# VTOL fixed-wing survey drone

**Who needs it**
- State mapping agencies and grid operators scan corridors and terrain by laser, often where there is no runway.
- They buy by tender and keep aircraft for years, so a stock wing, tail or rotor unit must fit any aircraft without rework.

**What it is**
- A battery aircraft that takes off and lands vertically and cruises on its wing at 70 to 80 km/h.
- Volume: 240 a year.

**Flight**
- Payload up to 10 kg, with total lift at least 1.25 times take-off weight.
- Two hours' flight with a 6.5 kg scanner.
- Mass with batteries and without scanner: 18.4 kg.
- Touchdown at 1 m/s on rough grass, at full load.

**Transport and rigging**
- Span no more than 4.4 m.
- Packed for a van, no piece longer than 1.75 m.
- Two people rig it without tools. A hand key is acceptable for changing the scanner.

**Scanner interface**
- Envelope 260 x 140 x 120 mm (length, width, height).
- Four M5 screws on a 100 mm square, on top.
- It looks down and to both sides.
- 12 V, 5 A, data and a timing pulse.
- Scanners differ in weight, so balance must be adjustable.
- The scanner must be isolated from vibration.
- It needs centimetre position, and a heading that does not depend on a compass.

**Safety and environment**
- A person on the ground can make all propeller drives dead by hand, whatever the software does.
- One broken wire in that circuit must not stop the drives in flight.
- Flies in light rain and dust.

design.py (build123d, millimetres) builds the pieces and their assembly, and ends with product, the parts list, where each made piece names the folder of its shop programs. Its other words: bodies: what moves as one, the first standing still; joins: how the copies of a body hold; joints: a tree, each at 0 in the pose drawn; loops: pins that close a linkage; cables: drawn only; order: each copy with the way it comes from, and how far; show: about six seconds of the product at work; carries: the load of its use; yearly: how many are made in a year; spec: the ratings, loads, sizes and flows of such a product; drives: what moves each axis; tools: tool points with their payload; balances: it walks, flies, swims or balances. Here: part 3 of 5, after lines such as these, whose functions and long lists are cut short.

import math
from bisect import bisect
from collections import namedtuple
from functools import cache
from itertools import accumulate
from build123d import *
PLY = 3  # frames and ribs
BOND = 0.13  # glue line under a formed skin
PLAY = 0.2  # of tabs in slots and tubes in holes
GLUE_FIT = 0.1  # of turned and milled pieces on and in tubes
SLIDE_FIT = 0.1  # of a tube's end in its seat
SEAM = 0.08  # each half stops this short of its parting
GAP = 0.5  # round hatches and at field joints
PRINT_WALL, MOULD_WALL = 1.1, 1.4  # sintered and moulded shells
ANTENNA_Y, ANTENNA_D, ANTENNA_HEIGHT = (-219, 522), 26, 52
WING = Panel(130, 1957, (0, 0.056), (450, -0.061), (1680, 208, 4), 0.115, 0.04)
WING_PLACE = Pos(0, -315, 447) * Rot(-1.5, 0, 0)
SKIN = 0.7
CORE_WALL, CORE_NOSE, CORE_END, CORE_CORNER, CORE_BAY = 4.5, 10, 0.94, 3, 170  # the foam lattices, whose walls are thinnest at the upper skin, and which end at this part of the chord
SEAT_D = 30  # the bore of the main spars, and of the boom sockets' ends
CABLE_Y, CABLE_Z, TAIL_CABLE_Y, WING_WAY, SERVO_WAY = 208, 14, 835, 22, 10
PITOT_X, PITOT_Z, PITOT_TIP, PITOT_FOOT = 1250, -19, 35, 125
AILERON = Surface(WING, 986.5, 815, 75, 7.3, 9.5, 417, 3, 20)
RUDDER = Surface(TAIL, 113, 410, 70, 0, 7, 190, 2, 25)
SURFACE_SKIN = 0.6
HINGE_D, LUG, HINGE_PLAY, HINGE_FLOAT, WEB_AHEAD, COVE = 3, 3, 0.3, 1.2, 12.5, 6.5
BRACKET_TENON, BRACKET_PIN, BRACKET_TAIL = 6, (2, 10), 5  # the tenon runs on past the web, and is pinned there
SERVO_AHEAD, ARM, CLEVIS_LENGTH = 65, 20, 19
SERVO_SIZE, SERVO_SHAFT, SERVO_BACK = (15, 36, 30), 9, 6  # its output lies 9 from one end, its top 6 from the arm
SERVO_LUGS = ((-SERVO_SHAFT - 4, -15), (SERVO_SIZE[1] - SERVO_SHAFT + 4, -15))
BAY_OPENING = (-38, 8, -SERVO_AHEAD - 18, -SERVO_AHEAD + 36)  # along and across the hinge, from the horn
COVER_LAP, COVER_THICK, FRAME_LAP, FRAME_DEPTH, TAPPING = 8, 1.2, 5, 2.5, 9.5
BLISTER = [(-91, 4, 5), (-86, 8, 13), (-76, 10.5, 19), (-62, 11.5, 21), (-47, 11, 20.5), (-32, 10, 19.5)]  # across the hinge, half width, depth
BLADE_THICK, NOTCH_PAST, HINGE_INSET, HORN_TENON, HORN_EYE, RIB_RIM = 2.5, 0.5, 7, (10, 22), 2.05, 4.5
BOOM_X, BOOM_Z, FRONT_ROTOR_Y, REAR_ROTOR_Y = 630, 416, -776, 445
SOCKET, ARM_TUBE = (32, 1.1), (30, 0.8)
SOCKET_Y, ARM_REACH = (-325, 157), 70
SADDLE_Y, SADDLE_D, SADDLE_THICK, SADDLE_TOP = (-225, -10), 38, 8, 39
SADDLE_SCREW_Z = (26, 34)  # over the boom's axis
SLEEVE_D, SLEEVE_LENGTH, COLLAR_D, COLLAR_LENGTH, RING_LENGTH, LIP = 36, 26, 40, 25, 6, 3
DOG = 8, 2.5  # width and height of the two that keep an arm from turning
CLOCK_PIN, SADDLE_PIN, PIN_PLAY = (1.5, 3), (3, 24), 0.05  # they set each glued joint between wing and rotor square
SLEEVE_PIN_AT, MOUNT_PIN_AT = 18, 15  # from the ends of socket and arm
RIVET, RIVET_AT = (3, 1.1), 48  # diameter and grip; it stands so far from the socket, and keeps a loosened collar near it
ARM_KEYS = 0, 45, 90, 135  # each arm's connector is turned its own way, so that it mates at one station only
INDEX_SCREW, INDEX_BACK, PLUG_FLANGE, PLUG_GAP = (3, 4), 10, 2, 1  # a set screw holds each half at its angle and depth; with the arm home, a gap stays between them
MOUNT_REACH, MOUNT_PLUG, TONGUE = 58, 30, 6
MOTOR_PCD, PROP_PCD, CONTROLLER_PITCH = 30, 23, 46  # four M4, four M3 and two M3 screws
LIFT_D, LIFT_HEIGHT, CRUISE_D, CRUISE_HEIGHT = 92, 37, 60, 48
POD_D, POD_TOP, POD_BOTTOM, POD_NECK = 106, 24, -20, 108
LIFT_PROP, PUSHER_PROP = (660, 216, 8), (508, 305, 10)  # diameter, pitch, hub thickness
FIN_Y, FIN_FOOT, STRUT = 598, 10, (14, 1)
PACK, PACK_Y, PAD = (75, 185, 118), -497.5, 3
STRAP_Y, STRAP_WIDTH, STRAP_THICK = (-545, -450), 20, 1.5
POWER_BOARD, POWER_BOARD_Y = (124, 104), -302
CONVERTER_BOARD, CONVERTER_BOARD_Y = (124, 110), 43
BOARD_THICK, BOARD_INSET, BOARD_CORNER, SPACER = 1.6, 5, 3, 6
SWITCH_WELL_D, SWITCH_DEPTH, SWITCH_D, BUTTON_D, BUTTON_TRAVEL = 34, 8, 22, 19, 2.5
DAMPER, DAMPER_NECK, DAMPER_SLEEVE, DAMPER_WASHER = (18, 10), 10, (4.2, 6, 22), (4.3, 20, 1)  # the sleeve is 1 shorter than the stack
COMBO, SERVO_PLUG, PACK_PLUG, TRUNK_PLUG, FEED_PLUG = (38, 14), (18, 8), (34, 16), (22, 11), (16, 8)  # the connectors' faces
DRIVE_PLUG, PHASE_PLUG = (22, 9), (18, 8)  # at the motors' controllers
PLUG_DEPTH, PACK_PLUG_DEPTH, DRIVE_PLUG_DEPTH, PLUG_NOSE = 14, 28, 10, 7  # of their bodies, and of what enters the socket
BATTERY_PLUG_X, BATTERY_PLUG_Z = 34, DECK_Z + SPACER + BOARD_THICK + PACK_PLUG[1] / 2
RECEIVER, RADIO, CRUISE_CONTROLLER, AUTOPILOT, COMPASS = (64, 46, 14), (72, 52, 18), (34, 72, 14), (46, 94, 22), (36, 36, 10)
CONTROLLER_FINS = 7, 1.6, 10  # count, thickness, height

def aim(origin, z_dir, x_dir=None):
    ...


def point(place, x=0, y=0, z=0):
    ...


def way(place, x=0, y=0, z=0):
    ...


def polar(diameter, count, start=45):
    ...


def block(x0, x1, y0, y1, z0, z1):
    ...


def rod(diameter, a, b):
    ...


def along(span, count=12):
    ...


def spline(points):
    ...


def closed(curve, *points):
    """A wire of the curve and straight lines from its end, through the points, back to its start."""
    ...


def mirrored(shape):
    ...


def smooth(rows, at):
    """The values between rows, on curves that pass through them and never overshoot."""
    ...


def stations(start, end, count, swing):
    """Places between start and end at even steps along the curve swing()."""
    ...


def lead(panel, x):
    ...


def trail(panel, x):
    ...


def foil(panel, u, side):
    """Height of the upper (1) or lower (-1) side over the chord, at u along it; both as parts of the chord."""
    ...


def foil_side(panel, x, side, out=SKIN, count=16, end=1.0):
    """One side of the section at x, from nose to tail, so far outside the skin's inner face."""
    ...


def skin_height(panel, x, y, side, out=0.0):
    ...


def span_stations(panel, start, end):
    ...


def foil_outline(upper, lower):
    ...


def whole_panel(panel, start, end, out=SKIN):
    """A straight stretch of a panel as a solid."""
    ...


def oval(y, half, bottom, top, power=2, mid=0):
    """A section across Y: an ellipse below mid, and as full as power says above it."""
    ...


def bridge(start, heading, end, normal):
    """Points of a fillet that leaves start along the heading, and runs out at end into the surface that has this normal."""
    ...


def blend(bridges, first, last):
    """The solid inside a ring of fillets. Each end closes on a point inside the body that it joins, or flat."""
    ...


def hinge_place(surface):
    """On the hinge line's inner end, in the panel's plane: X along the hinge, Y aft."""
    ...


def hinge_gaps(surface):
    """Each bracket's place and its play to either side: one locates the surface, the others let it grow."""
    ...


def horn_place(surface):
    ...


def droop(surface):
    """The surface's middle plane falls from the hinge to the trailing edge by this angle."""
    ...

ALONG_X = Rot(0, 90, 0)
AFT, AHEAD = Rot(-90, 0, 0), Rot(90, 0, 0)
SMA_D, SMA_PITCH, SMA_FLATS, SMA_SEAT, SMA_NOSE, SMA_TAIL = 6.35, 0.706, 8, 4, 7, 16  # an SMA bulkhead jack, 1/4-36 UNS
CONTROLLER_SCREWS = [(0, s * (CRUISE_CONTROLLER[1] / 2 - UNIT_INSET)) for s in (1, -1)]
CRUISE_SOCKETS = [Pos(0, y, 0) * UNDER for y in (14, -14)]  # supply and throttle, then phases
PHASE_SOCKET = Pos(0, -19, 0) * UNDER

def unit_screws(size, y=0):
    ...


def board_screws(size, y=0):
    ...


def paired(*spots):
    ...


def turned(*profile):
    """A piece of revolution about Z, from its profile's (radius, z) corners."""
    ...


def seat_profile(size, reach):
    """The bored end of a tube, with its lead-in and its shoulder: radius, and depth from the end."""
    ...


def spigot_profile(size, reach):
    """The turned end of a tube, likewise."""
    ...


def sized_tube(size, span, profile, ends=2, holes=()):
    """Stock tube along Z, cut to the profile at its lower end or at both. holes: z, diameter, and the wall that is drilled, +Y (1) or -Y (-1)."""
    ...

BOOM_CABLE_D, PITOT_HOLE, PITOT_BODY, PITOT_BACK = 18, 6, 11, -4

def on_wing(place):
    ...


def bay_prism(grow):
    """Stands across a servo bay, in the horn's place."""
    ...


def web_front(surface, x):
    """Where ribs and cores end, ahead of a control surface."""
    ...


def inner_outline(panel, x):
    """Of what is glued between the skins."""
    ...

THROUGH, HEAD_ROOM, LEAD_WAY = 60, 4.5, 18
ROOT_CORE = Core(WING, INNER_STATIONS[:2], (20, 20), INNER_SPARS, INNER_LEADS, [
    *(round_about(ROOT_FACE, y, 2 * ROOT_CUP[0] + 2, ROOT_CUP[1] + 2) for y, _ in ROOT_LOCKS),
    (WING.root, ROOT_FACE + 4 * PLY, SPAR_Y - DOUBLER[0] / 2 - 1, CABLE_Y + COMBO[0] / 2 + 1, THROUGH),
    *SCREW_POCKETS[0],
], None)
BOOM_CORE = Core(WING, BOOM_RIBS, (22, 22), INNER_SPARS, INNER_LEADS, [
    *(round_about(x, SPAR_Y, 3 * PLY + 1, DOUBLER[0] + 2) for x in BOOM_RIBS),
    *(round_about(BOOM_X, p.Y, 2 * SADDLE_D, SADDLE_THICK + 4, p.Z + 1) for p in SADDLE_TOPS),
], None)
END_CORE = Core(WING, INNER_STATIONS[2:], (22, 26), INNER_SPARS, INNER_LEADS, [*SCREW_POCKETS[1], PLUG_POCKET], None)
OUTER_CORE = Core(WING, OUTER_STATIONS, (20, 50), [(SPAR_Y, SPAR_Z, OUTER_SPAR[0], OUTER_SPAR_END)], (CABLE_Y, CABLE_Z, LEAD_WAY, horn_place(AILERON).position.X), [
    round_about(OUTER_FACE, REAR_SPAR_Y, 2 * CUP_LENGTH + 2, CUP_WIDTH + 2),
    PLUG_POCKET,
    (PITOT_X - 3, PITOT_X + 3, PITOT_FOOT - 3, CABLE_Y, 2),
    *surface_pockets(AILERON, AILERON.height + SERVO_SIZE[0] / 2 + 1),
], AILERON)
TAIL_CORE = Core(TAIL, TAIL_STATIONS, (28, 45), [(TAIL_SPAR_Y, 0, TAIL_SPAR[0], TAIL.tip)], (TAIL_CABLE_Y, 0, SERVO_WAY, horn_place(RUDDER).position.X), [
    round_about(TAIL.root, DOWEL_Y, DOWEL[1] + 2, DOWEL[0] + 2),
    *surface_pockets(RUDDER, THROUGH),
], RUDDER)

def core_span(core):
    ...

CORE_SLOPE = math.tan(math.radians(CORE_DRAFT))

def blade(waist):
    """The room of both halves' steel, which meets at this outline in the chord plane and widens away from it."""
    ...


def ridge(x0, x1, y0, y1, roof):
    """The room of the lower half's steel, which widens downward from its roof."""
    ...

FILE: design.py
def core_ways(core):
    """Open below, so that a core drops over its spars, and over the leads that lie beside them."""
    start, end = core.ribs[0] - 20, core.ribs[1] + 20
    ways = [ridge(*pocket) for pocket in core.pockets if pocket[-1] < THROUGH]
    for y, z, width, last in (*core.spars, core.leads):
        r, last = (width + PLAY) / 2, end if last > core.ribs[1] else last + 1
        with BuildSketch(Plane.YZ.offset(start)) as section:
            with BuildLine():
                Polyline((y - r, z), (y - r - (z + 30) * CORE_SLOPE, -30), (y + r + (z + 30) * CORE_SLOPE, -30), (y + r, z))
                ThreePointArc((y + r, z), (y, z + r), (y - r, z))
            make_face()
        way_ = Solid.extrude(section.sketch.face(), (last - start + 1, 0, 0))
        ways.append(way_.split(Plane((last, y, z + r), z_dir=(1, 0, CORE_SLOPE)), Keep.BOTTOM))
    return ways


def cell_waist(core, corners_):
    """A cell in the chord plane, which widens to these corners at the upper skin. Beside a pocket it leaves a wall, and no narrow tongue."""
    x, y = (sum(v) / len(v) for v in zip(*corners_))
    lean = round(skin_height(core.panel, x, y, 1) * CORE_SLOPE, 1)
    with BuildSketch() as cell:
        Polygon(*[(px + sx * lean, py + sy * lean) for (px, py), (sx, sy) in zip(corners_, ((1, 1), (-1, 1), (-1, -1), (1, -1)))], align=None)
        fillet(cell.vertices(), CORE_CORNER)
        box = cell.sketch.bounding_box()
        for x0, x1, y0, y1, _ in core.pockets:
            x0, x1, y0, y1 = x0 - CORE_WALL - lean, x1 + CORE_WALL + lean, y0 - CORE_WALL - lean, y1 + CORE_WALL + lean
            if x0 < box.max.X and x1 > box.min.X and y0 < box.max.Y and y1 > box.min.Y:
                y0, y1 = y0 if y0 > box.min.Y + CORE_WALL else box.min.Y - 1, y1 if y1 < box.max.Y - CORE_WALL else box.max.Y + 1
                with Locations(((x0 + x1) / 2, (y0 + y1) / 2)):
                    Rectangle(x1 - x0, y1 - y0, mode=Mode.SUBTRACT)
    return [face for face in cell.faces() if 2 * face.area / face.outer_wire().length > CORE_WALL]


def core_cells(core):
    """Rows of cells along the span, with a wall round each spar, the leads and the pockets."""
    (start, end), half, cells = core_span(core), CORE_WALL / 2, []
    fore = lambda x: lead(core.panel, x) + CORE_NOSE
    aft = lambda x: (web_front(core.surface, x) if core.surface else lead(core.panel, x) * (1 - CORE_END) + trail(core.panel, x) * CORE_END) - CORE_WALL - 1
    cross_walls = along((start + half, end - half), math.ceil((end - start) / CORE_BAY))
    for a, b in zip(cross_walls, cross_walls[1:]):
        xs, widest = (a + half, b - half), core.cells[0] + (core.cells[1] - core.cells[0]) * (a - start) / (end - start)
        walls = [y + s * ((width + PLAY) / 2 + CORE_WALL) for y, _, width, last in core.spars if last > a for s in (-1, 1)]
        y, _, width, last = core.leads
        walls += [y + s * (width / 2 + GAP + out) for s in (-1, 1) for out in (0, CORE_WALL) if last > a]
        edges = [[fore(x), *sorted(walls), aft(x)] for x in xs]
        for k in range(0, len(edges[0]), 2):
            fields = [(edge[k], edge[k + 1] + CORE_WALL) for edge in edges]
            count = math.ceil(round((fields[0][1] - fields[0][0]) / (widest + CORE_WALL), 1))
            inboard, outboard = (along(field, count) for field in fields)
            for j in range(count * (outboard[1] - outboard[0] > CORE_WALL + 2 * CORE_CORNER + 2)):
                cells += cell_waist(core, [(xs[0], inboard[j]), (xs[1], outboard[j]), (xs[1], outboard[j + 1] - CORE_WALL), (xs[0], inboard[j + 1] - CORE_WALL)])
    return cells


def foam_core(core):
    start, end = core_span(core)
    sections = [inner_outline(core.panel, x) for x in span_stations(core.panel, start - 1, end + 1)]
    plan = lambda *spots: Face(Wire.make_polygon(spots))
    oblong = lambda x0, x1, y0, y1: plan((x0, y0), (x1, y0), (x1, y1), (x0, y1))
    if core.surface:
        rear = [tuple(point(hinge_place(core.surface), x, -WEB_AHEAD - PLY - BOND))[:2] for x in (-30, core.surface.length + 30)]
    else:
        rear = [(x, lead(core.panel, x) * (1 - CORE_END) + trail(core.panel, x) * CORE_END - GAP) for x in (start - 30, end + 30)]
    edges = [oblong(start - 20, start, -50, 1000), oblong(end, end + 20, -50, 1000), plan(*rear, *((x, y + 150) for x, y in rear[::-1]))]
    with BuildPart() as part:
        add(Solid.make_loft(sections, len(sections) == 2))
        add([blade(edge) for edge in edges], mode=Mode.SUBTRACT)
        add([blade(cell) for cell in core_cells(core)], mode=Mode.SUBTRACT)
        add([blade(oblong(*sides)) for *sides, roof in core.pockets if roof == THROUGH], mode=Mode.SUBTRACT)
        add(core_ways(core), mode=Mode.SUBTRACT)
    return part.part


@cache
def make_left_root_core():
    return foam_core(ROOT_CORE)


def make_right_root_core():
    return mirrored(make_left_root_core())


@cache
def make_left_boom_core():
    return foam_core(BOOM_CORE)


def make_right_boom_core():
    return mirrored(make_left_boom_core())


@cache
def make_left_end_core():
    return foam_core(END_CORE)


def make_right_end_core():
    return mirrored(make_left_end_core())


@cache
def make_left_outer_core():
    return foam_core(OUTER_CORE)


def make_right_outer_core():
    return mirrored(make_left_outer_core())


@cache
def make_left_tail_core():
    return foam_core(TAIL_CORE)


def make_right_tail_core():
    return mirrored(make_left_tail_core())


# ---------------------------------------------------------------- control surfaces
def surface_place(surface):
    """On the hinge line's inner end, with Y through the trailing edge."""
    return hinge_place(surface) * Rot(-droop(surface), 0, 0)


def surface_fold(surface):
    """The inner radius of the nose, the length of each flat, and the angle between a flat and the middle plane."""
    radius, reach = surface.nose - SURFACE_SKIN, math.hypot(surface.chord, surface.height)
    return radius, math.sqrt(reach**2 - radius**2), math.degrees(math.asin((radius - SEAM) / reach))


def surface_section(surface, out, part=1.0):
    """The section so far outside the sheet's inner face, up to this part of the flats."""
    radius, flat, angle = surface_fold(surface)
    s, c, r = math.sin(math.radians(angle)), math.cos(math.radians(angle)), radius + out
    tangent, edge = (r * s, r * c), (r * s + part * flat * c, r * c - part * flat * s)
    with BuildSketch(Plane.YZ) as section:
        with BuildLine():
            ThreePointArc(tangent, (-r, 0), (tangent[0], -tangent[1]))
            Polyline(tangent, edge, (edge[0], -edge[1]), (tangent[0], -tangent[1]))
        make_face()
    return section.sketch


def lower_flat(surface):
    """Where the lower flat's outer face leaves the nose: Y runs aft on it, Z into the surface."""
    return Rot(surface_fold(surface)[2], 0, 0) * Pos(0, 0, -surface.nose)


def horn_tenon(surface, grow=0.0):
    return lower_flat(surface) * block(-BLADE_THICK / 2 - grow, BLADE_THICK / 2 + grow, HORN_TENON[0] - grow, HORN_TENON[1] + grow, -1, 4 + grow)


def surface_skin(surface):
    """One sheet, folded hot round the hinge and glued shut at the trailing edge."""
    notch = point(lower_flat(surface), 0, NOTCH_PAST, SURFACE_SKIN / 2).Y
    with BuildPart() as part:
        extrude(surface_section(surface, SURFACE_SKIN), surface.length, (1, 0, 0))
        extrude(surface_section(surface, 0, 1.005), surface.length, (1, 0, 0), mode=Mode.SUBTRACT)
        for x, play in hinge_gaps(surface):
            with Locations((x, notch, 0)):
                Box(LUG + 2 * play, 20, 30, align=(Align.CENTER, Align.MAX, Align.CENTER), mode=Mode.SUBTRACT)
        add(Pos(surface.horn, 0, 0) * horn_tenon(surface, PLAY / 2), mode=Mode.SUBTRACT)
    return part.part


@cache
def make_left_aileron():
    return surface_skin(AILERON)


def make_right_aileron():
    return mirrored(make_left_aileron())


@cache
def make_left_ruddervator():
    return surface_skin(RUDDER)


def make_right_ruddervator():
    return mirrored(make_left_ruddervator())


def surface_ribs(surface):
    """Along the hinge: one beside each bracket, a second at the one that locates, and one beside the horn."""
    *inner, located, last = ((x - (LUG + PLY) / 2 - play, x + (LUG + PLY) / 2 + play) for x, play in hinge_gaps(surface))
    return [*(x for x, _ in inner), *located, surface.horn + (BLADE_THICK + PLY) / 2, last[1]]


def surface_rib(surface):
    with BuildPart() as part:
        with BuildSketch(Plane.YZ):
            add(Plane.YZ.to_local_coords(surface_section(surface, -0.1, 0.85)))
            Circle((HINGE_D + PLAY) / 2, mode=Mode.SUBTRACT)
        extrude(amount=PLY / 2, both=True)
    return part.part


def make_aileron_rib():
    return surface_rib(AILERON)


def make_ruddervator_rib():
    return surface_rib(RUDDER)


def hinge_rod(surface):
    with BuildPart() as part:
        Cylinder(HINGE_D / 2, surface.length, align=(Align.CENTER, Align.CENTER, Align.MIN))
    return part.part


def make_aileron_hinge_rod():
    return hinge_rod(AILERON)


def make_ruddervator_hinge_rod():
    return hinge_rod(RUDDER)


BRACKET_PIN_Y = -WEB_AHEAD - PLY - BRACKET_PIN[0] / 2


def make_hinge_bracket():
    """Its eye lies on the hinge line; its tenon passes through the web, which is held between the shoulder and a cross pin."""
    with BuildPart() as part:
        with BuildSketch(Plane.YZ):
            Circle(HINGE_D / 2 + 2.5)
            Rectangle(WEB_AHEAD + PLY + BRACKET_TAIL, BRACKET_TENON, align=(Align.MAX, Align.CENTER))
            with Locations((-WEB_AHEAD, 0)):
                Rectangle(2.5, BRACKET_TENON + 6, align=(Align.MIN, Align.CENTER))
            Circle((HINGE_D + PLAY) / 2, mode=Mode.SUBTRACT)
            with Locations((BRACKET_PIN_Y, 0)):
                Circle((BRACKET_PIN[0] - PIN_PLAY) / 2, mode=Mode.SUBTRACT)
        extrude(amount=LUG / 2, both=True)
    return part.part


def horn_eye(surface):
    return point(Rot(droop(surface), 0, 0), z=-ARM)

def horn(surface):
    """Bonded on the lower flat, with a tenon against a rib."""
    flat, eye = lower_flat(surface), horn_eye(surface)
    foot = [point(flat, 0, y, -0.5) for y in (3, 32)]
    with BuildPart() as part:
        with BuildSketch(Plane.YZ):
            Polygon((foot[0].Y, foot[0].Z), (eye.Y - 2.6, eye.Z + 1.4), (eye.Y + 1, eye.Z - 2.8), (foot[1].Y, foot[1].Z), align=None)
            with Locations((eye.Y, eye.Z)):
                Circle(3.2)
                Circle(HORN_EYE / 2, mode=Mode.SUBTRACT)
        extrude(amount=BLADE_THICK / 2, both=True)
        add([flat * block(-6, 6, 2, 34, -1.3, -0.05), horn_tenon(surface)])
    return part.part


def make_aileron_horn():
    return horn(AILERON)


def make_ruddervator_horn():
    return horn(RUDDER)


# ---------------------------------------------------------------- servo bays
SERVO = Pos(0, -SERVO_AHEAD, 0) * ALONG_X  # from the horn's place; Z along its output, X toward the cover
BLISTER_Z, LUG_THICK = -8, 2.5


@cache
def over_skin(surface, out):
    """The room above the lower skin round a servo bay, in the horn's place."""
    x = horn_place(surface).position.X
    sides = [foil_side(surface.panel, at, -1, out, 32, 0.85)[10:] for at in (x - 70, x + 40)]
    return Solid.make_loft([closed(spline(s), (s[-1].X, s[-1].Y, 30), (s[0].X, s[0].Y, 30)) for s in sides], True).moved(horn_place(surface).inverse())


def cover_screws(surface):
    """On the cover's outer face, in the horn's place, Z pointing out."""
    x0, x1, y0, y1 = BAY_OPENING
    place, lap = horn_place(surface), COVER_LAP / 2

    def under(x, y):
        p = point(place, x, y)
        return Vector(x, y, skin_height(surface.panel, p.X, p.Y, -1, SKIN) - surface.height)

    return [aim(p, (under(x, y + 1) - p).cross(under(x + 1, y) - p), under(x + 1, y) - p) for x in (x0 - lap, x1 + lap) for y in (y0 - lap, y1 + lap) for p in [under(x, y)]]


def servo_screws():
    return [SERVO * Pos(-LUG_THICK / 2, y, z) * Rot(0, -90, 0) for y, z in SERVO_LUGS]


def blister(wall):
    rows = [(BLISTER[0][0] + 2 * wall, *BLISTER[0][1:]), *BLISTER[1:-1], (BLISTER[-1][0] + wall, *BLISTER[-1][1:])]
    return Solid.make_loft([oval(y, half - wall, BLISTER_Z - depth + wall, BLISTER_Z + 4, mid=BLISTER_Z) for y, half, depth in rows])


def servo_cover(surface):
    """Flush with the skin; the servo stands on its two posts, and the arm swings in its blister."""
    posts = [p.position for p in servo_screws()]
    with BuildPart() as part:
        add(over_skin(surface, SKIN) & bay_prism(COVER_LAP - 0.3))
        add(blister(0))
        add([over_skin(surface, SKIN - COVER_THICK), blister(PRINT_WALL)], mode=Mode.SUBTRACT)
        add([rod(6, (p.X, p.Y, -LUG_THICK / 2), (p.X, p.Y, -20)) & over_skin(surface, 0) for p in posts])
        add([rod(1.8, (p.X, p.Y, 0), (p.X, p.Y, p.Z - TAPPING - 0.6)) for p in posts] + [p * rod(2.5, (0, 0, 1), (0, 0, -2)) for p in cover_screws(surface)], mode=Mode.SUBTRACT)
    return part.part


def servo_frame(surface):
    """Glued inside the skin; takes the cover's screws."""
    with BuildPart() as part:
        add(over_skin(surface, -BOND) & bay_prism(COVER_LAP + FRAME_LAP))
        add([over_skin(surface, -2), bay_prism(COVER_LAP + 0.2)], mode=Mode.SUBTRACT)
        add((over_skin(surface, SKIN - COVER_THICK) & bay_prism(COVER_LAP + 1)) - over_skin(surface, -FRAME_DEPTH))
        add([p * rod(6, (0, 0, -2), (0, 0, -TAPPING)) for p in cover_screws(surface)])
        add([bay_prism(0), *(p * rod(1.8, (0, 0, 0), (0, 0, -TAPPING)) for p in cover_screws(surface))], mode=Mode.SUBTRACT)
    return part.part


@cache
def make_left_aileron_servo_cover():
    return servo_cover(AILERON)


def make_right_aileron_servo_cover():
    return mirrored(make_left_aileron_servo_cover())


@cache
def make_left_aileron_servo_frame():
    return servo_frame(AILERON)


def make_right_aileron_servo_frame():
    return mirrored(make_left_aileron_servo_frame())


@cache
def make_left_tail_servo_cover():
    return servo_cover(RUDDER)


def make_right_tail_servo_cover():
    return mirrored(make_left_tail_servo_cover())


@cache
def make_left_tail_servo_frame():
    return servo_frame(RUDDER)


def make_right_tail_servo_frame():
    return mirrored(make_left_tail_servo_frame())


PITOT = WING_PLACE * Pos(PITOT_X, PITOT_FOOT, PITOT_Z) * AHEAD  # Z runs forward from the foot of its mast


def make_pitot_pylon():
    r = PITOT_BODY / 2 + 1.5
    with BuildPart() as part:
        add(turned((0, -26), (3, -22), (r - 1, -14), (r, -6), (r, 30), (0, 30)))
        with BuildSketch(Plane.XZ):
            with Locations((0, 4)):
                Ellipse(5.5, 22)
        extrude(amount=-20)
        add([rod(PITOT_BODY + PLAY, (0, 0, PITOT_BACK), (0, 0, 31)), rod(PITOT_HOLE - 0.4, (0, 0, 0), (0, 21, 0))], mode=Mode.SUBTRACT)
        add(whole_panel(WING, PITOT_X - 20, PITOT_X + 20, SKIN + BOND).moved(on_wing(PITOT).inverse()), mode=Mode.SUBTRACT)
    return part.part


# ---------------------------------------------------------------- booms
BOOM = Pos(BOOM_X, 0, BOOM_Z)
BOOM_HOLE_Y = point(WING_PLACE, 0, CABLE_Y).Y
# y, half width and height over the boom's axis
BOOM_FAIRING = [
    (SOCKET_Y[0] + SLEEVE_LENGTH - LIP + 0.2, 18, 18), (-292, 19, 19), (-284, 19.7, 21), (-272, 20.5, 27), (-258, 21, 35),
    (-243, 21.2, 38), (0, 21.2, 38), (55, 20.5, 29), (100, 19.2, 20.5), (SOCKET_Y[1] - SLEEVE_LENGTH + LIP - 0.2, 18, 18),
]
# The fillet from the fairing up to the wing, from the nose round one side; it runs out under the leading edge, and into the fairing's flank.
# On the boom: y, degrees from the top, depth under the fairing's skin, and how steeply it rises; on the wing: x from the boom, and the way back from the leading edge
BOOM_BLEND = [
    (-301, 0, 0.3, 34, 0, 0.02), (-301, 30, 0.3, 40, 15, 0.02), (-300, 60, 0.3, 56, 30, 0.3), (-294, 85, 0.3, 76, 41, 4), (-274, 92, 0.3, 90, 43, 20),
    (-236, 92, 0.3, 90, 37, 54), (-186, 90, 0.6, 90, 29, 102), (-140, 85, 4, 90, 18, 148), (-126, 0, 16, 90, 0, 166),
]
BOOM_BLEND_SINK = 2.2  # the fillet runs out this far inside the wing, so that it has no feather edge
FAIRING_SPLIT, FAIRING_HOLLOW, SADDLE_TAP = 10, (-268, 55), 10
THREAD_PITCH, SLEEVE_THREAD, RELIEF, RING_D = 1, 12, 3, 34.3  # M36 x 1
RELIEF_D, O_RING, SKIRT = 34.4, (34, 1.5), (36.8, 5)  # the collar's skirt squeezes the O-ring by 20%, which keeps it from shaking loose
ARM_LENGTHS = SOCKET_Y[0] + ARM_REACH - FRONT_ROTOR_Y - MOUNT_REACH, REAR_ROTOR_Y - MOUNT_REACH - SOCKET_Y[1] + ARM_REACH


PIN_HOLE, SADDLE_PIN_HOLE = CLOCK_PIN[0] + PIN_PLAY, SADDLE_PIN[0] + PIN_PLAY
ARM_SOCKET_AT = ARM_REACH + PLUG_FLANGE + PLUG_GAP  # from the tube's end to the socket's face
INDEX_HOLE, INDEX_AT = INDEX_SCREW[0] + PIN_PLAY, ARM_SOCKET_AT + INDEX_BACK
SOCKET_SPAN, SOCKET_END, ARM_ROOT = (SOCKET_Y[0] - SOCKET_Y[1], 0), seat_profile(SOCKET, ARM_SOCKET_AT + PLUG_DEPTH + 1), spigot_profile(ARM_TUBE, ARM_REACH)
SOCKET_HOLES = [
    (SOCKET_Y[0] - BOOM_HOLE_Y, BOOM_CABLE_D, 1),
    *((SOCKET_Y[0] - y, SADDLE_PIN_HOLE, 1) for y in SADDLE_Y),
    *((z, PIN_HOLE, -1) for z in (-SLEEVE_PIN_AT, SOCKET_SPAN[0] + SLEEVE_PIN_AT)),
    *((z, INDEX_HOLE, -1) for z in (-INDEX_AT, SOCKET_SPAN[0] + INDEX_AT)),
]


def make_boom_socket():
    """Along Z to its front end; the leads come in from the wing at +Y. Each end is bored for an arm and its connector."""
    return sized_tube(SOCKET, SOCKET_SPAN, SOCKET_END, holes=SOCKET_HOLES)


def make_boom_saddle():
    """Hangs the boom between two ribs."""
    with BuildPart() as part:
        with BuildSketch(Plane.XZ):
            Circle(SADDLE_D / 2)
            Rectangle(SADDLE_D, SADDLE_TOP, align=(Align.CENTER, Align.MIN))
            Circle((SOCKET[0] + GLUE_FIT) / 2, mode=Mode.SUBTRACT)
            with Locations((0, sum(SADDLE_SCREW_Z) / 2 - 1)):
                Circle(5, mode=Mode.SUBTRACT)
        extrude(amount=SADDLE_THICK / 2, both=True)
        add([rod(3, (x, 0, z), (x - math.copysign(SADDLE_TAP, x), 0, z)) for x, z in paired(*((SADDLE_D / 2, z) for z in SADDLE_SCREW_Z))], mode=Mode.SUBTRACT)
        add(rod(SADDLE_PIN_HOLE, (0, 0, 0), (0, 0, SADDLE_TOP)), mode=Mode.SUBTRACT)
    return part.part


def boom_fairing_body(wall):
    def section(y):
        half, top = smooth(BOOM_FAIRING, y)
        return oval(y, half - wall, wall - half, top - wall, 2 + (top - half) / 7)

    return Solid.make_loft([section(y) for y in stations(BOOM_FAIRING[0][0], BOOM_FAIRING[-1][0], 30, lambda y: 8 * smooth(BOOM_FAIRING, y)[1])])


def boom_blend(count=24):
    rows, bridges = [(k, *row[:-1], math.sqrt(row[-1])) for k, row in enumerate(BOOM_BLEND)], []
    steps = along((0, len(rows) - 1), count)
    for side, at in [*((1, at) for at in steps), *((-1, at) for at in steps[-2:0:-1])]:
        y, turn, depth, rise, out, back = smooth(rows, at)
        x, r = BOOM_X + side * out, smooth(BOOM_FAIRING, y)[0] - depth
        start = point(Rot(0, side * turn, 0), 0, y, r)
        foot, outside = (point(on_wing(BOOM).inverse(), *foil_side(WING, x, -1, SKIN - BOOM_BLEND_SINK + k, 1, back**2 / (trail(WING, x) - lead(WING, x)))[1]) for k in (0, 1))
        bridges.append(bridge(start, way(Rot(rise, 0, 0), y=1), foot, outside - foot))
    return blend(bridges, (0, SADDLE_Y[0], -10), (0, SADDLE_Y[0], SADDLE_TOP))


@cache
def boom_fairing():
    with BuildPart() as part:
        add(boom_fairing_body(0))
        add(boom_blend())
        add(boom_fairing_body(PRINT_WALL) & block(-30, 30, *FAIRING_HOLLOW, -30, 60), mode=Mode.SUBTRACT)
        add(rod(SOCKET[0] + PLAY, (0, SOCKET_Y[0], 0), (0, SOCKET_Y[1], 0)), mode=Mode.SUBTRACT)
        add([rod(INDEX_SCREW[0] + 1, (0, y, 0), (0, y, -30)) for y in (SOCKET_Y[0] + INDEX_AT, SOCKET_Y[1] - INDEX_AT)], mode=Mode.SUBTRACT)  # for the sockets' set screws
        wing = whole_panel(WING, BOOM_X - 60, BOOM_X + 60, SKIN + BOND), block(BOOM_X - 40, BOOM_X + 40, trail(WING, BOOM_X) - 3, trail(WING, BOOM_X) + 3, -1.2, 5)
        add([room.moved(on_wing(BOOM).inverse()) for room in wing], mode=Mode.SUBTRACT)
    return part.part


def boom_fairing_part(start, end):
    with BuildPart() as part:
        add(max((boom_fairing() & block(-60, 60, start, end, -30, SADDLE_TOP)).solids(), key=lambda solid: solid.volume))
    return part.part


@cache
def make_left_front_boom_fairing():
    return boom_fairing_part(SOCKET_Y[0], FAIRING_SPLIT - SEAM)


def make_right_front_boom_fairing():
    return mirrored(make_left_front_boom_fairing())


@cache
def make_left_rear_boom_fairing():
    return boom_fairing_part(FAIRING_SPLIT + SEAM, SOCKET_Y[1])


def make_right_rear_boom_fairing():
    return mirrored(make_left_rear_boom_fairing())


def sleeve_profile():
    """The outside and the bore, each from the threaded end."""
    r, root, end = SLEEVE_D / 2, RELIEF_D / 2, LIP - SLEEVE_THREAD
    mouth, seat = (ARM_TUBE[0] + PLAY) / 2, (SOCKET[0] + GLUE_FIT) / 2
    outside = [(root, LIP), (r, LIP + root - r), (r, end), (root, end), (root, end - RELIEF), (r, end - RELIEF), (r, LIP - SLEEVE_LENGTH)]
    return outside, [(mouth + 0.5, LIP), (mouth, LIP - 0.5), (mouth, 0), (seat, 0), (seat, LIP - SLEEVE_LENGTH + 0.4), (seat + 0.4, LIP - SLEEVE_LENGTH)]


def make_boom_sleeve():
    outside, bore = sleeve_profile()
    with BuildPart() as part:
        add(turned(*outside, *bore[::-1]))
        with Locations((0, 0, LIP)):
            Box(COLLAR_D, DOG[0] + GLUE_FIT, 2 * DOG[1] + PLAY, mode=Mode.SUBTRACT)
        add(rod(PIN_HOLE, (0, 0, -SLEEVE_PIN_AT), (0, -SLEEVE_D, -SLEEVE_PIN_AT)), mode=Mode.SUBTRACT)
    return part.part


def make_collar_ring():
    with BuildPart() as part:
        Torus(sum(O_RING) / 2, O_RING[1] / 2)
    return part.part


RING_BORE = ARM_TUBE[0] + GLUE_FIT


def make_arm_ring():
    """Glued and pinned on the arm; the collar presses it against the sleeve, and its dogs stand in the sleeve's slot."""
    r, bore = RING_D / 2, RING_BORE / 2
    with BuildPart() as part:
        add(turned((bore, -DOG[1]), (r, -DOG[1]), (r, RING_LENGTH - 0.3), (r - 0.3, RING_LENGTH), (bore + 0.3, RING_LENGTH), (bore, RING_LENGTH - 0.3)))
        with GridLocations(0, DOG[0] + r, 1, 2):
            Box(COLLAR_D, r, DOG[1], align=(Align.CENTER, Align.CENTER, Align.MAX), mode=Mode.SUBTRACT)
        add(rod(PIN_HOLE, (0, 0, RING_LENGTH / 2), (0, RING_D, RING_LENGTH / 2)), mode=Mode.SUBTRACT)
    return part.part


COLLAR_BORE, COLLAR_RELIEF = ARM_TUBE[0] + 0.3, (SLEEVE_D + 0.3, 4)


def make_boom_collar():
    """Knurled; z = 0 is the face that bears on the ring."""
    r, mouth, relief = COLLAR_D / 2, LIP - COLLAR_LENGTH, COLLAR_RELIEF[0] / 2
    skirt = [(SKIRT[0] / 2 + 0.4, mouth), (SKIRT[0] / 2, mouth + 0.8), (SKIRT[0] / 2, mouth + SKIRT[1]), (SLEEVE_D / 2, mouth + SKIRT[1])]
    return turned((COLLAR_BORE / 2, 0), (COLLAR_BORE / 2, LIP), (r - 1.5, LIP), (r, LIP - 1.5), (r, mouth + 0.5), (r - 0.5, mouth), *skirt, (SLEEVE_D / 2, -COLLAR_RELIEF[1]), (relief, -COLLAR_RELIEF[1]), (relief, 0))


def arm_holes(length):
    """In one line along the top: for the plug's set screw, the ring's pin, the rivet and the motor mount's pin."""
    return [(INDEX_BACK, INDEX_HOLE, 1), (ARM_REACH + LIP + RING_LENGTH / 2, PIN_HOLE, 1), (ARM_REACH + RIVET_AT, RIVET[0] + 0.1, 1), (length - MOUNT_PIN_AT, PIN_HOLE, 1)]


def make_front_arm():
    return sized_tube(ARM_TUBE, (0, ARM_LENGTHS[0]), ARM_ROOT, 1, arm_holes(ARM_LENGTHS[0]))


def make_rear_arm():
    return sized_tube(ARM_TUBE, (0, ARM_LENGTHS[1]), ARM_ROOT, 1, arm_holes(ARM_LENGTHS[1]))


MOUNT_PLUG_D, MOUNT_BORE, MOUNT_SHOULDER, MOUNT_NOSE, MOUNT_CENTRE = ARM_TUBE[0] - 2 * ARM_TUBE[1] - GLUE_FIT, 24, 6, -29, 12
MOUNT_WAYS, MOUNT_WAY_D, GROMMET_BORE = ((6.3, -6.2), (0, -8.9), (-6.3, -6.2)), 6, 4.7  # x and z of plus, signal lead and minus
CONTROLLER_HOLES = [(0, s * CONTROLLER_PITCH / 2) for s in (1, -1)]


def make_motor_mount():
    """A plug for the arm, and a tongue between motor and controller; Y runs along the arm."""
    r, plug, end, root = ARM_TUBE[0] / 2, MOUNT_PLUG_D / 2, MOUNT_REACH + MOUNT_PLUG, MOUNT_REACH - MOUNT_SHOULDER
    with BuildPart() as part:
        with BuildSketch():
            Polygon((0, MOUNT_NOSE), (r, MOUNT_NOSE), (r, MOUNT_REACH), (plug, MOUNT_REACH), (plug, end - 0.5), (plug - 0.5, end), (MOUNT_BORE / 2, end), (MOUNT_BORE / 2, MOUNT_REACH + 2), (0, MOUNT_REACH + 2), align=None)
        revolve(axis=Axis.Y)
        add([block(-r, r, MOUNT_NOSE, root, *sorted((s * TONGUE / 2, s * r))) for s in (1, -1)], mode=Mode.SUBTRACT)
        add([rod(MOUNT_WAY_D, (x, root, z), (x, end, z)) for x, z in MOUNT_WAYS], mode=Mode.SUBTRACT)
        add(rod(PIN_HOLE, (0, MOUNT_REACH + MOUNT_PIN_AT, 0), (0, MOUNT_REACH + MOUNT_PIN_AT, r)), mode=Mode.SUBTRACT)
        for spots, diameter in ((polar(MOTOR_PCD, 4), 4.5), (CONTROLLER_HOLES, 3), ([(0, 0)], MOUNT_CENTRE)):
            with Locations(*spots):
                Hole(diameter / 2)
    return part.part


LIFT_CONTROLLER, POD_MOUTH = (66, 12), 70
POD_FLARE = [(22, 38, 18), (48, 27, 18), (68, 19.8, 17.4), (88, 17.3, 16.9), (POD_NECK, 16.4, 16.4)]  # y, half width, half height


@cache
def pod_body(wall):
    r = POD_D / 2 - wall
    with BuildPart() as body:
        with BuildSketch(Plane.XZ):
            with BuildLine():
                Spline((POD_MOUTH / 2 - 2, POD_BOTTOM + wall), (r - 5, POD_BOTTOM + 4 + 0.7 * wall), (r, -4), (r - 1, 11), (r - 3.5, POD_TOP + wall), tangents=((1, 0.05), (-0.25, 1)))
                Polyline((r - 3.5, POD_TOP + wall), (0, POD_TOP + wall), (0, POD_BOTTOM + wall), (POD_MOUTH / 2 - 2, POD_BOTTOM + wall))
            make_face()
        revolve(axis=Axis.Z, revolution_arc=360)
        neck = [oval(y, half - wall, wall - high, high - wall) for y in along((POD_FLARE[0][0], POD_NECK - 34 * bool(wall)), 6) for half, high in [smooth(POD_FLARE, y)]]
        add(Solid.make_loft(neck))
    return body.part


@cache
def pod_room():
    return pod_body(MOULD_WALL) + [rod(ARM_TUBE[0] + PLAY, (0, 0, 0), (0, POD_NECK + 1, 0)), rod(POD_MOUTH, (0, 0, -10), (0, 0, POD_BOTTOM - 1))]


@cache
def make_left_pod_half():
    with BuildPart() as part:
        add(pod_body(0))
        add(pod_room(), mode=Mode.SUBTRACT)
        split(bisect_by=Plane.YZ.offset(SEAM / 2))
    return part.part


def make_right_pod_half():
    return mirrored(make_left_pod_half())


CLAMP_D, CLAMP_THICK, SPIGOT = 32, 3, (10, 7)
CLAMP_PROFILE = [(3, 0), (CLAMP_D / 2, 0), (CLAMP_D / 2, CLAMP_THICK - 1), (CLAMP_D / 2 - 1, CLAMP_THICK), (3, CLAMP_THICK)]


def make_propeller_clamp():
    with BuildPart() as part:
        add(turned(*CLAMP_PROFILE))
        with Locations(*polar(PROP_PCD, 4)):
            Hole(1.6)
    return part.part


# ---------------------------------------------------------------- bought drives
# Blades: part of the radius, chord as a part of the diameter, thickness as a part of the chord
BLADE = [(0.03, 0.04, 0.22), (0.1, 0.049, 0.17), (0.2, 0.07, 0.12), (0.35, 0.083, 0.09), (0.5, 0.08, 0.08), (0.7, 0.067, 0.075), (0.9, 0.047, 0.07), (1, 0.033, 0.07)]


def propeller(size, hub, steepest):
    """Two blades that lift along +Z as they turn anticlockwise; z = 0 is the middle of the hub."""
    diameter, pitch, thick = size

    def section(at):
        r, (chord, depth) = at * diameter / 2, smooth(BLADE, at)
        angle = min(math.degrees(math.atan(pitch / (2 * math.pi * r))), steepest * math.sin(min((at - BLADE[0][0]) * 7, math.pi / 2)) ** 2)
        shape, chord = WING._replace(thick=depth, camber=0.04 * min(at * 4, 1) ** 2), chord * diameter
        sides = [[Vector(0, chord * (0.45 - u), chord * foil(shape, u, side) + side * 0.25 * u) for u in ((k / 6) ** 2 for k in range(7))] for side in (1, -1)]
        return Pos(r, -0.025 * diameter * at**4, 0) * Rot(angle, 0, 0) * foil_outline(*sides)

    blade = Solid.make_loft([section(at) for at in along((BLADE[0][0], 1), 14)])
    with BuildPart() as part:
        Cylinder(hub / 2, thick)
        add([blade, blade.rotate(Axis.Z, 180)])
    return part.part


@cache
def make_anticlockwise_propeller():
    with BuildPart() as part:
        add(propeller(LIFT_PROP, 38, 21).translate((0, 0, LIFT_PROP[2] / 2)))
        Hole(SPIGOT[0] / 2 + 0.05)
        with Locations(*polar(PROP_PCD, 4)):
            Hole(1.6)
    return part.part


def make_clockwise_propeller():
    return mirrored(make_anticlockwise_propeller())


def make_pusher_propeller():
    """Turns clockwise, seen from behind."""
    with BuildPart() as part:
        add(propeller(PUSHER_PROP, 32, 32).rotate(Axis.X, 180).translate((0, 0, PUSHER_PROP[2] / 2)))
        Hole(4.05)
    return part.part


MOTOR_TAP, SHAFT_TAP, CRUISE_SHAFT = 8, 12, 20


def stator(profile):
    with BuildPart() as part:
        add(turned(*profile))
        add([rod(4, (x, y, 0), (x, y, MOTOR_TAP)) for x, y in polar(MOTOR_PCD, 4)], mode=Mode.SUBTRACT)
    return part.part


def make_lift_stator():
    """Foot, windings and the post that holds both bearings."""
    return stator([(7.55, 0), (22, 0), (22, 4), (41, 4), (41, 24), (14, 24), (14, 26), (7.55, 26)])


def make_lift_bell():
    r, top = LIFT_D / 2, LIFT_HEIGHT
    with BuildPart() as part:
        add(turned((0, 1), (7.5, 1), (7.5, 26.05), (14, 26.05), (14, 27), (41.5, 26), (41.5, 6), (r, 6), (r, 27), (r - 2.5, 29.5), (22, 33), (19, top), (SPIGOT[0] / 2, top), (SPIGOT[0] / 2, top + SPIGOT[1]), (0, top + SPIGOT[1])))
        add([rod(3, (x, y, top), (x, y, top - MOTOR_TAP)) for x, y in polar(PROP_PCD, 4)], mode=Mode.SUBTRACT)
        with BuildSketch(Plane.XY.offset(25)):
            with PolarLocations(32, 8):
                SlotOverall(15, 11, rotation=90)
        extrude(amount=top, mode=Mode.SUBTRACT)
    return part.part


def mouth(face):
    """The hollow of a socket that is built into a unit."""
    return Solid.extrude(keyed(face, 0).face(), (0, 0, -PLUG_NOSE - 1))


def make_cruise_stator():
    """Its foot holds the socket of the three phases."""
    with BuildPart() as part:
        add(stator([(4.05, 0), (23, 0), (24, 1), (24, 12), (25.5, 12), (25.5, 40), (8, 40), (8, 42), (4.05, 42)]))
        add(PHASE_SOCKET * mouth(PHASE_PLUG), mode=Mode.SUBTRACT)
    return part.part


def make_cruise_bell():
    r, top = CRUISE_D / 2, CRUISE_HEIGHT
    tip, skirt = top + CRUISE_SHAFT, [(26, 12), (r, 12), (r, 19), (r - 0.5, 19.5), (r, 20), (r, top - 5.5), (r - 6, top)]
    return turned((0, 1), (4, 1), (4, 42.05), (8, 42.05), (8, 43), (26, 41.5), *skirt, (4, top), (4, tip), (1.5, tip), (1.5, tip - SHAFT_TAP), (0, tip - SHAFT_TAP))


LIFT_SOCKETS = [Pos(x, 0, POD_BOTTOM + LIFT_CONTROLLER[1]) * Rot(0, 0, 90) for x in (23, -23)]  # beside the tongue: supply and throttle, then phases
LIFT_CONTROLLER_SEAT = -14  # of its screws


def make_lift_controller():
    """Potted, with a finned underside that closes the pod. After two screws it hangs below the pod on the slack of its leads, where both plugs are pulled."""
    diameter, height = LIFT_CONTROLLER
    with BuildPart() as part:
        add(rod(diameter, (0, 0, POD_BOTTOM), (0, 0, POD_BOTTOM + height)))
        add([rod(7, (x, y, POD_BOTTOM + height), (x, y, -TONGUE / 2)) for x, y in CONTROLLER_HOLES])
        with Locations(*[(x, 0, POD_BOTTOM) for x, _ in paired((8, 0), (14, 0), (20, 0), (26, 0))]):
            Box(3, diameter, 6, mode=Mode.SUBTRACT)
        add([rod(6.2, (x, y, POD_BOTTOM), (x, y, LIFT_CONTROLLER_SEAT)) for x, y in CONTROLLER_HOLES], mode=Mode.SUBTRACT)
        with Locations(*CONTROLLER_HOLES):
            Hole(1.7)
        add([place * mouth(face) for place, face in zip(LIFT_SOCKETS, (DRIVE_PLUG, PHASE_PLUG))], mode=Mode.SUBTRACT)
    return part.part


SPLINE_D, SPLINE_TEETH, SPLINE_TOP = 5.9, 25, -1.5  # the standard 25-tooth servo spline


def make_servo_case():
    thick, length, height = SERVO_SIZE
    with BuildPart() as part:
        add(block(-thick / 2, thick / 2, -SERVO_SHAFT, length - SERVO_SHAFT, -SERVO_BACK - height, -SERVO_BACK))
        fillet(part.edges().filter_by(Axis.Z), 1.5)
        with BuildSketch(Plane.YZ):
            with Locations(*SERVO_LUGS):
                Rectangle(8, 8)
                Circle(1.25, mode=Mode.SUBTRACT)
        extrude(amount=LUG_THICK / 2, both=True)
        add(rod(6.1, (0, 0, 0), (0, 0, -SERVO_BACK - 6.05)), mode=Mode.SUBTRACT)
    return part.part


def make_servo_output():
    with BuildPart() as part:
        add(rod(6, (0, 0, -SERVO_BACK + 0.3), (0, 0, -SERVO_BACK - 6)))
        with BuildSketch(Plane.XY.offset(SPLINE_TOP)):
            RegularPolygon(SPLINE_D / 2, SPLINE_TEETH, rotation=90)
        extrude(amount=-SERVO_BACK)
        add(rod(3, (0, 0, 0), (0, 0, -9)), mode=Mode.SUBTRACT)
    return part.part


def make_servo_arm():
    """Along Y."""
    with BuildPart() as part:
        with BuildSketch():
            Polygon((-4.4, 0), (4.4, 0), (2.8, ARM), (-2.8, ARM), align=None)
            with Locations((0, ARM)):
                Circle(2.9)
                Circle(HORN_EYE / 2, mode=Mode.SUBTRACT)
        extrude(amount=BLADE_THICK / 2, both=True)
        add(rod(9, (0, 0, BLADE_THICK / 2), (0, 0, 0.5 - SERVO_BACK)))
        with BuildSketch(Plane.XY.offset(SPLINE_TOP)):
            RegularPolygon(SPLINE_D / 2, SPLINE_TEETH, rotation=90)
        extrude(amount=-SERVO_BACK, mode=Mode.SUBTRACT)
        Hole(1.6)
    return part.part


CLEVIS_WIDTH, CLEVIS_SLOT = 7.5, 10


def make_clevis():
    """Its pin lies along X, its M3 socket along Z."""
    with BuildPart() as part:
        with BuildSketch(Plane.YZ):
            Circle(2.8)
            Rectangle(5.6, CLEVIS_SLOT + 2, align=(Align.CENTER, Align.MIN))
            Circle(1, mode=Mode.SUBTRACT)
        extrude(amount=CLEVIS_WIDTH / 2, both=True)
        add(rod(5.4, (0, 0, CLEVIS_SLOT), (0, 0, CLEVIS_LENGTH)))
        Box(BLADE_THICK + 0.3, 6, 2 * CLEVIS_SLOT, mode=Mode.SUBTRACT)
        add(rod(3, (0, 0, CLEVIS_SLOT), (0, 0, CLEVIS_LENGTH)), mode=Mode.SUBTRACT)
    return part.part


UNIT_TAP = 7
PLUG_FLOAT = 0.4  # round the nose of a plug in a field joint: the tubes bear long before it touches, and its contacts float


def unit(size, screws=(), ribs=0):
    """A boxed unit with M3 holes underneath, and cooling ribs on top."""
    with BuildPart() as part:
        Box(*size, align=(Align.CENTER, Align.CENTER, Align.MIN))
        fillet(part.edges().filter_by(Axis.Z), 3)
        if ribs:
            with Locations((0, 0, size[2])):
                with GridLocations(0, size[1] / (ribs + 1), 1, ribs):
                    Box(size[0] - 20, 2, 6, mode=Mode.SUBTRACT)
        if screws:
            add([rod(3, (x, y, 0), (x, y, UNIT_TAP)) for x, y in screws], mode=Mode.SUBTRACT)
    return part.part


def make_cruise_controller():
    (width, length, height), (count, thick, high) = CRUISE_CONTROLLER, CONTROLLER_FINS
    with BuildPart() as part:
        add(unit(CRUISE_CONTROLLER, CONTROLLER_SCREWS))
        with Locations((0, 0, height)), GridLocations((width - 6) / (count - 1), 0, count, 1):
            Box(thick, length - 4, high, align=(Align.CENTER, Align.CENTER, Align.MIN))
        add([place * mouth(face) for place, face in zip(CRUISE_SOCKETS, (DRIVE_PLUG, PHASE_PLUG))], mode=Mode.SUBTRACT)
    return part.part


def make_satellite_receiver():
    return unit(RECEIVER, unit_screws(RECEIVER))


def make_data_radio():
    return unit(RADIO, unit_screws(RADIO), 8)


def make_flight_controller():
    return unit(AUTOPILOT)


def make_compass():
    return unit(COMPASS)


def make_battery():
    with BuildPart() as part:
        Box(*PACK, align=(Align.CENTER, Align.CENTER, Align.MIN))
        fillet(part.edges().filter_by(Axis.Y), 3)
    return part.part


def make_battery_strap():
    width, height = 2 * PACK[0] + PLAY + 0.2, PLY + PAD + PACK[2]
    with BuildPart() as part:
        with BuildSketch(Plane.XZ):
            with Locations((0, height / 2)):
                RectangleRounded(width + 2 * STRAP_THICK, height + 2 * STRAP_THICK, STRAP_THICK + 0.3)
                Rectangle(width, height, mode=Mode.SUBTRACT)
        extrude(amount=STRAP_WIDTH / 2, both=True)
    return part.part


def keyed(face, shrink):
    """The mating outline of a connector: two of its corners are cut."""
    with BuildSketch() as outline:
        if len(face) == 1:
            Circle(face[0] / 2 - 3 - shrink)
            Rectangle(face[0], face[0] - 11 - 2 * shrink, mode=Mode.INTERSECT)
            with Locations((0, face[0] / 2 - 6)):
                Rectangle(4 + 2 * shrink, 6 + 2 * shrink, mode=Mode.SUBTRACT)
        else:
            Rectangle(face[0] - 3 - 2 * shrink, face[1] - 3 - 2 * shrink)
            chamfer(outline.vertices().group_by(Axis.Y)[-1], 1.5)
    return outline.sketch


def housing(face, start, end):
    return rod(face[0], (0, 0, start), (0, 0, end)) if len(face) == 1 else block(-face[0] / 2, face[0] / 2, -face[1] / 2, face[1] / 2, start, end)


def socket(face, depth=PLUG_DEPTH, pins=()):
    """pins: diameter and both ends of each that is soldered into a board."""
    with BuildPart() as part:
        add([housing(face, -depth, 0), *(rod(*pin) for pin in pins)])
        extrude(keyed(face, 0), -PLUG_NOSE - 1, mode=Mode.SUBTRACT)
    return part.part


def plug(face, play=PLUG_FLOAT, depth=PLUG_DEPTH):
    with BuildPart() as part:
        add(housing(face, 0, depth))
        extrude(keyed(face, play), -PLUG_NOSE)
    return part.part


def board_plug(face, depth=PLUG_DEPTH):
    """Its spring contacts hold it."""
    return plug(face, play=0.04, depth=depth)


def board_socket(face, pitch, hole):
    """Stands upright on the power board."""
    return socket(face, pins=[(hole - PLAY, (x, 0, -PLUG_DEPTH + 1), (x, 0, -PLUG_DEPTH - PLY)) for x in (pitch / 2, -pitch / 2)])


def make_battery_socket():
    """Lies at the power board's front edge, so that its plug is reached through the battery hatch."""
    back = -POWER_BOARD[1] / 2 - PACK_PADS[1]
    return socket(PACK_PLUG, PACK_PLUG_DEPTH, [(PACK_HOLE - PLAY, (x, 0, back), (x, -PACK_PLUG[1] / 2 - PLY, back)) for x in (PACK_PITCH / 2, -PACK_PITCH / 2)])


ARM_SOCKET_FACE, ARM_PLUG_FACE, INDEX_FLOOR = (SEAT_D - SLIDE_FIT,), (MOUNT_PLUG_D,), 10
ARM_CONTACTS, CONTACT_D, CONTACT_REACH = paired((5, 0)), 4, 5  # the two sprung pins that carry a lift motor's current, and how far they enter their sleeves


def index_holes(side):
    """One M3 hole for each key, from its mouth to its floor: in the plug (1), or in the socket (-1)."""
    r = (ARM_PLUG_FACE if side > 0 else ARM_SOCKET_FACE)[0] / 2
    return [[point(Rot(0, 0, -key), 0, side * at, side * INDEX_BACK) for at in (r, INDEX_FLOOR)] for key in ARM_KEYS]


def make_arm_socket():
    with BuildPart() as part:
        add(housing(ARM_SOCKET_FACE, -PLUG_DEPTH, 0))
        extrude(keyed(ARM_SOCKET_FACE, 0), -PLUG_NOSE, mode=Mode.SUBTRACT)
        add([rod(CONTACT_D, (x, y, 0), (x, y, -PLUG_NOSE - CONTACT_REACH - PLUG_GAP)) for x, y in ARM_CONTACTS], mode=Mode.SUBTRACT)
        add([rod(INDEX_SCREW[0], *ends) for ends in index_holes(-1)], mode=Mode.SUBTRACT)
    return part.part


def make_arm_plug():
    """Its flange stops on the end of the arm."""
    with BuildPart() as part:
        add([housing(ARM_PLUG_FACE, 0, PLUG_DEPTH), rod(ARM_TUBE[0] - 2 * PLAY, (0, 0, -PLUG_FLANGE), (0, 0, 0))])
        extrude(keyed(ARM_SOCKET_FACE, PLUG_FLOAT), -PLUG_FLANGE - PLUG_NOSE)
        add([rod(CONTACT_D, (x, y, 0), (x, y, -PLUG_FLANGE - PLUG_GAP - PLUG_NOSE - CONTACT_REACH)) for x, y in ARM_CONTACTS])
        add([rod(INDEX_SCREW[0], *ends) for ends in index_holes(1)], mode=Mode.SUBTRACT)
    return part.part


def make_payload_socket():
    return turned((0, 14), (7, 14), (7, 2), (13, 2), (13, 0), (9.9, 0), (9.9, -11), (7.5, -11), (7.5, -2), (0, -2))


def make_damper():
    """One of a pair, above and below the deck; a bolt runs through both, so the scanner's weight squeezes the upper one and cannot come free."""
    r, bore, neck = DAMPER[0] / 2, DAMPER_SLEEVE[1] / 2, DAMPER_NECK / 2
    return turned((bore, -PLY / 2), (neck, -PLY / 2), (neck, 0), (r, 0), (r, DAMPER[1]), (bore, DAMPER[1]))


SMA_NUT, SMA_MOUTH = 1.6, 2  # the nut's height, and that of its recess in an antenna's base


def antenna_base():
    """The axis of an antenna's profile, with its SMA thread and the recess for the jack's nut."""
    return (0, SMA_NOSE + 1), (SMA_D / 2, SMA_NOSE + 1), (SMA_D / 2, SMA_MOUTH), (5, SMA_MOUTH), (5, 0)


def make_satellite_antenna():
    r = ANTENNA_D / 2
    return turned(*antenna_base(), (r, 0), (r, ANTENNA_HEIGHT - 3), (r - 1, ANTENNA_HEIGHT - 1), (r - 3, ANTENNA_HEIGHT), (0, ANTENNA_HEIGHT))


def make_radio_antenna():
    """Its whip is folded forward, along +Y."""
    with BuildPart() as part:
        add(turned(*antenna_base(), (6.5, 0), (5, 16), (0, 16)))
        add(turned((0, 0), (3.5, 0), (3, 80), (2, 82), (0, 82)).moved(Pos(0, 0, 12) * AFT))
    return part.part


def make_antenna_jack():
    """Crimped on its coaxial lead."""
    with BuildPart() as part:
        add(turned((0, SMA_NOSE), (SMA_D / 2, SMA_NOSE), (SMA_D / 2, -SMA_SEAT), (2.2, -SMA_SEAT), (2.2, -SMA_TAIL), (0, -SMA_TAIL)))
        with BuildSketch(Plane.XY.offset(-SMA_SEAT)):
            RegularPolygon(SMA_FLATS / 2, 6, major_radius=False)
        extrude(amount=-3)
    return part.part


def make_pitot_tube():
    tip, r = PITOT_FOOT - PITOT_TIP, PITOT_BODY / 2
    return turned((0, PITOT_BACK), (r, PITOT_BACK), (r, 40), (3, 48), (3, tip - 4), (1.2, tip), (0.8, tip), (0.8, tip - 10), (0, tip - 10))


def make_fin_foot():
    r, bore = STRUT[0] / 2, STRUT[0] / 2 - STRUT[1]
    return turned((0, 0), (r - 2.5, 0), (r + 0.5, 3), (r + 1, FIN_FOOT), (bore, FIN_FOOT), (bore, FIN_FOOT + 12), (0, FIN_FOOT + 12))


SWITCH_THREAD, SWITCH_BODY, SWITCH_LUGS, BUTTON_COLLAR = 12, 26, paired((4.5, -4), (4.5, 0), (4.5, 4)), (20.5, -4, -6)  # the collar: diameter, and its two faces

def make_arming_switch():
    """Latches in to run, and out to stop."""
    r, bore, (collar, top, bottom) = SWITCH_D / 2, BUTTON_D / 2 + 0.05, BUTTON_COLLAR
    chamber = [(bore, top), (collar / 2 + 0.05, top), (collar / 2 + 0.05, bottom - BUTTON_TRAVEL), (0, bottom - BUTTON_TRAVEL)]
    with BuildPart() as part:
        add(turned((0, -SWITCH_BODY), (r - 2, -SWITCH_BODY), (r - 2, -SWITCH_THREAD), (r, -SWITCH_THREAD), (r, 0), (r + 1.5, 0), (r + 1.5, 1), (r + 0.5, 2), (bore, 2), *chamber))
        with Locations(*[(x, y, -SWITCH_BODY) for x, y in SWITCH_LUGS]):
            Box(0.5, 2.8, 6, align=(Align.CENTER, Align.CENTER, Align.MAX))
    return part.part


def make_switch_button():
    r, (collar, top, bottom) = BUTTON_D / 2, BUTTON_COLLAR
    return turned((0, bottom), (collar / 2, bottom), (collar / 2, top), (r, top), (r, 4), (r - 0.5, 4.5), (0, 4.5))


# ---------------------------------------------------------------- boards
VOLTS, PACK_PITCH, MAIN_PITCH, FEED_PITCH, FUSED_PITCH = 44.4, 16, 10, 8, 5.4  # the last four: between the two pads of a lead
PACK_HOLE, MAIN_HOLE, FEED_HOLE, FUSED_HOLE = 5, 4.4, 3.75, 1.75
PACK_PADS, WING_PADS = (BATTERY_PLUG_X, -28), (28, 14)
PUSHER_PADS, CONVERTER_PADS, SENSE_SOCKET, STOP_SOCKET = (42, 38), (6.5, 36), (0, 4), (-40, 45)
RAIL_PITCH, PIN_PITCH, OUTLET_Y, INLET_ROW, CONTROL_ROW = 19, 2.5, 27, -48, 48  # six converters stand side by side, each with room for two sockets behind it
OUTLET_ROW = "left wing", "left tail", "pusher", "first supply", None, "radio", "payload", None, "second supply", "compass", "right tail", "right wing"
OUTLETS = {name: ((5.5 - k) * RAIL_PITCH / 2, OUTLET_Y) for k, name in enumerate(OUTLET_ROW) if name}
INLETS = {"first feed": (40, INLET_ROW), "second feed": (-40, INLET_ROW), "outputs": (20, CONTROL_ROW), "ports": (-20, CONTROL_ROW)}


def board(size, pads=()):
    """pads: where a socket or a heavy lead is soldered in: place, pitch, hole."""
    with BuildPart() as part:
        with BuildSketch():
            RectangleRounded(*size, BOARD_CORNER)
            with Locations(*board_screws(size)):
                Circle(1.6, mode=Mode.SUBTRACT)
            for (x, y), pitch, diameter in pads:
                with Locations((x - pitch / 2, y), (x + pitch / 2, y)):
                    Circle(diameter / 2, mode=Mode.SUBTRACT)
        extrude(amount=BOARD_THICK)
    return part.part


def make_power_board():
    mains = [(spot, *pins) for pads, *pins in ((PACK_PADS, PACK_PITCH, PACK_HOLE), (WING_PADS, MAIN_PITCH, MAIN_HOLE)) for spot in paired(pads)]
    return board(POWER_BOARD, [*mains, (PUSHER_PADS, FEED_PITCH, FEED_HOLE), *((spot, FUSED_PITCH, FUSED_HOLE) for spot in paired(CONVERTER_PADS))])


def make_converter_board():
    return board(CONVERTER_BOARD)


# ---------------------------------------------------------------- fasteners
CAP_HEADS = {2: (3.8, 2, 1.5), 3: (5.5, 3, 2.5), 4: (7, 4, 3), 5: (8.5, 5, 4)}  # diameter, height, key
BUTTON_HEADS = {3: (5.7, 1.65, 2), 4: (7.6, 2.2, 2.5)}
LOCK_NUTS = {3: (5.5, 4), 4: (7, 5), 5: (8, 6.2)}  # across flats, height
NUTS = {3: (5.5, 2.4), 4: (7, 2), SWITCH_D: (25, 3), SMA_D: (SMA_FLATS, SMA_NUT)}  # all but the first are thin


def socket_screw(d, length, head, height, key, crown):
    with BuildPart() as part:
        add(turned((0, -length), (d / 2, -length), (d / 2, 0), (head / 2, 0), *crown, (0, height)))
        with BuildSketch(Plane.XY.offset(height)):
            RegularPolygon(key / 2, 6, major_radius=False)
        extrude(amount=-0.55 * height, mode=Mode.SUBTRACT)
    return part.part


@cache
def cap_screw(d, length):
    head, height, key = CAP_HEADS[d]
    return socket_screw(d, length, head, height, key, [(head / 2, height)])


@cache
def button_screw(d, length):
    head, height, key = BUTTON_HEADS[d]
    return socket_screw(d, length, head, height, key, [(head / 2, 0.2 * height), (0.38 * head, 0.7 * height), (0.62 * key, height)])
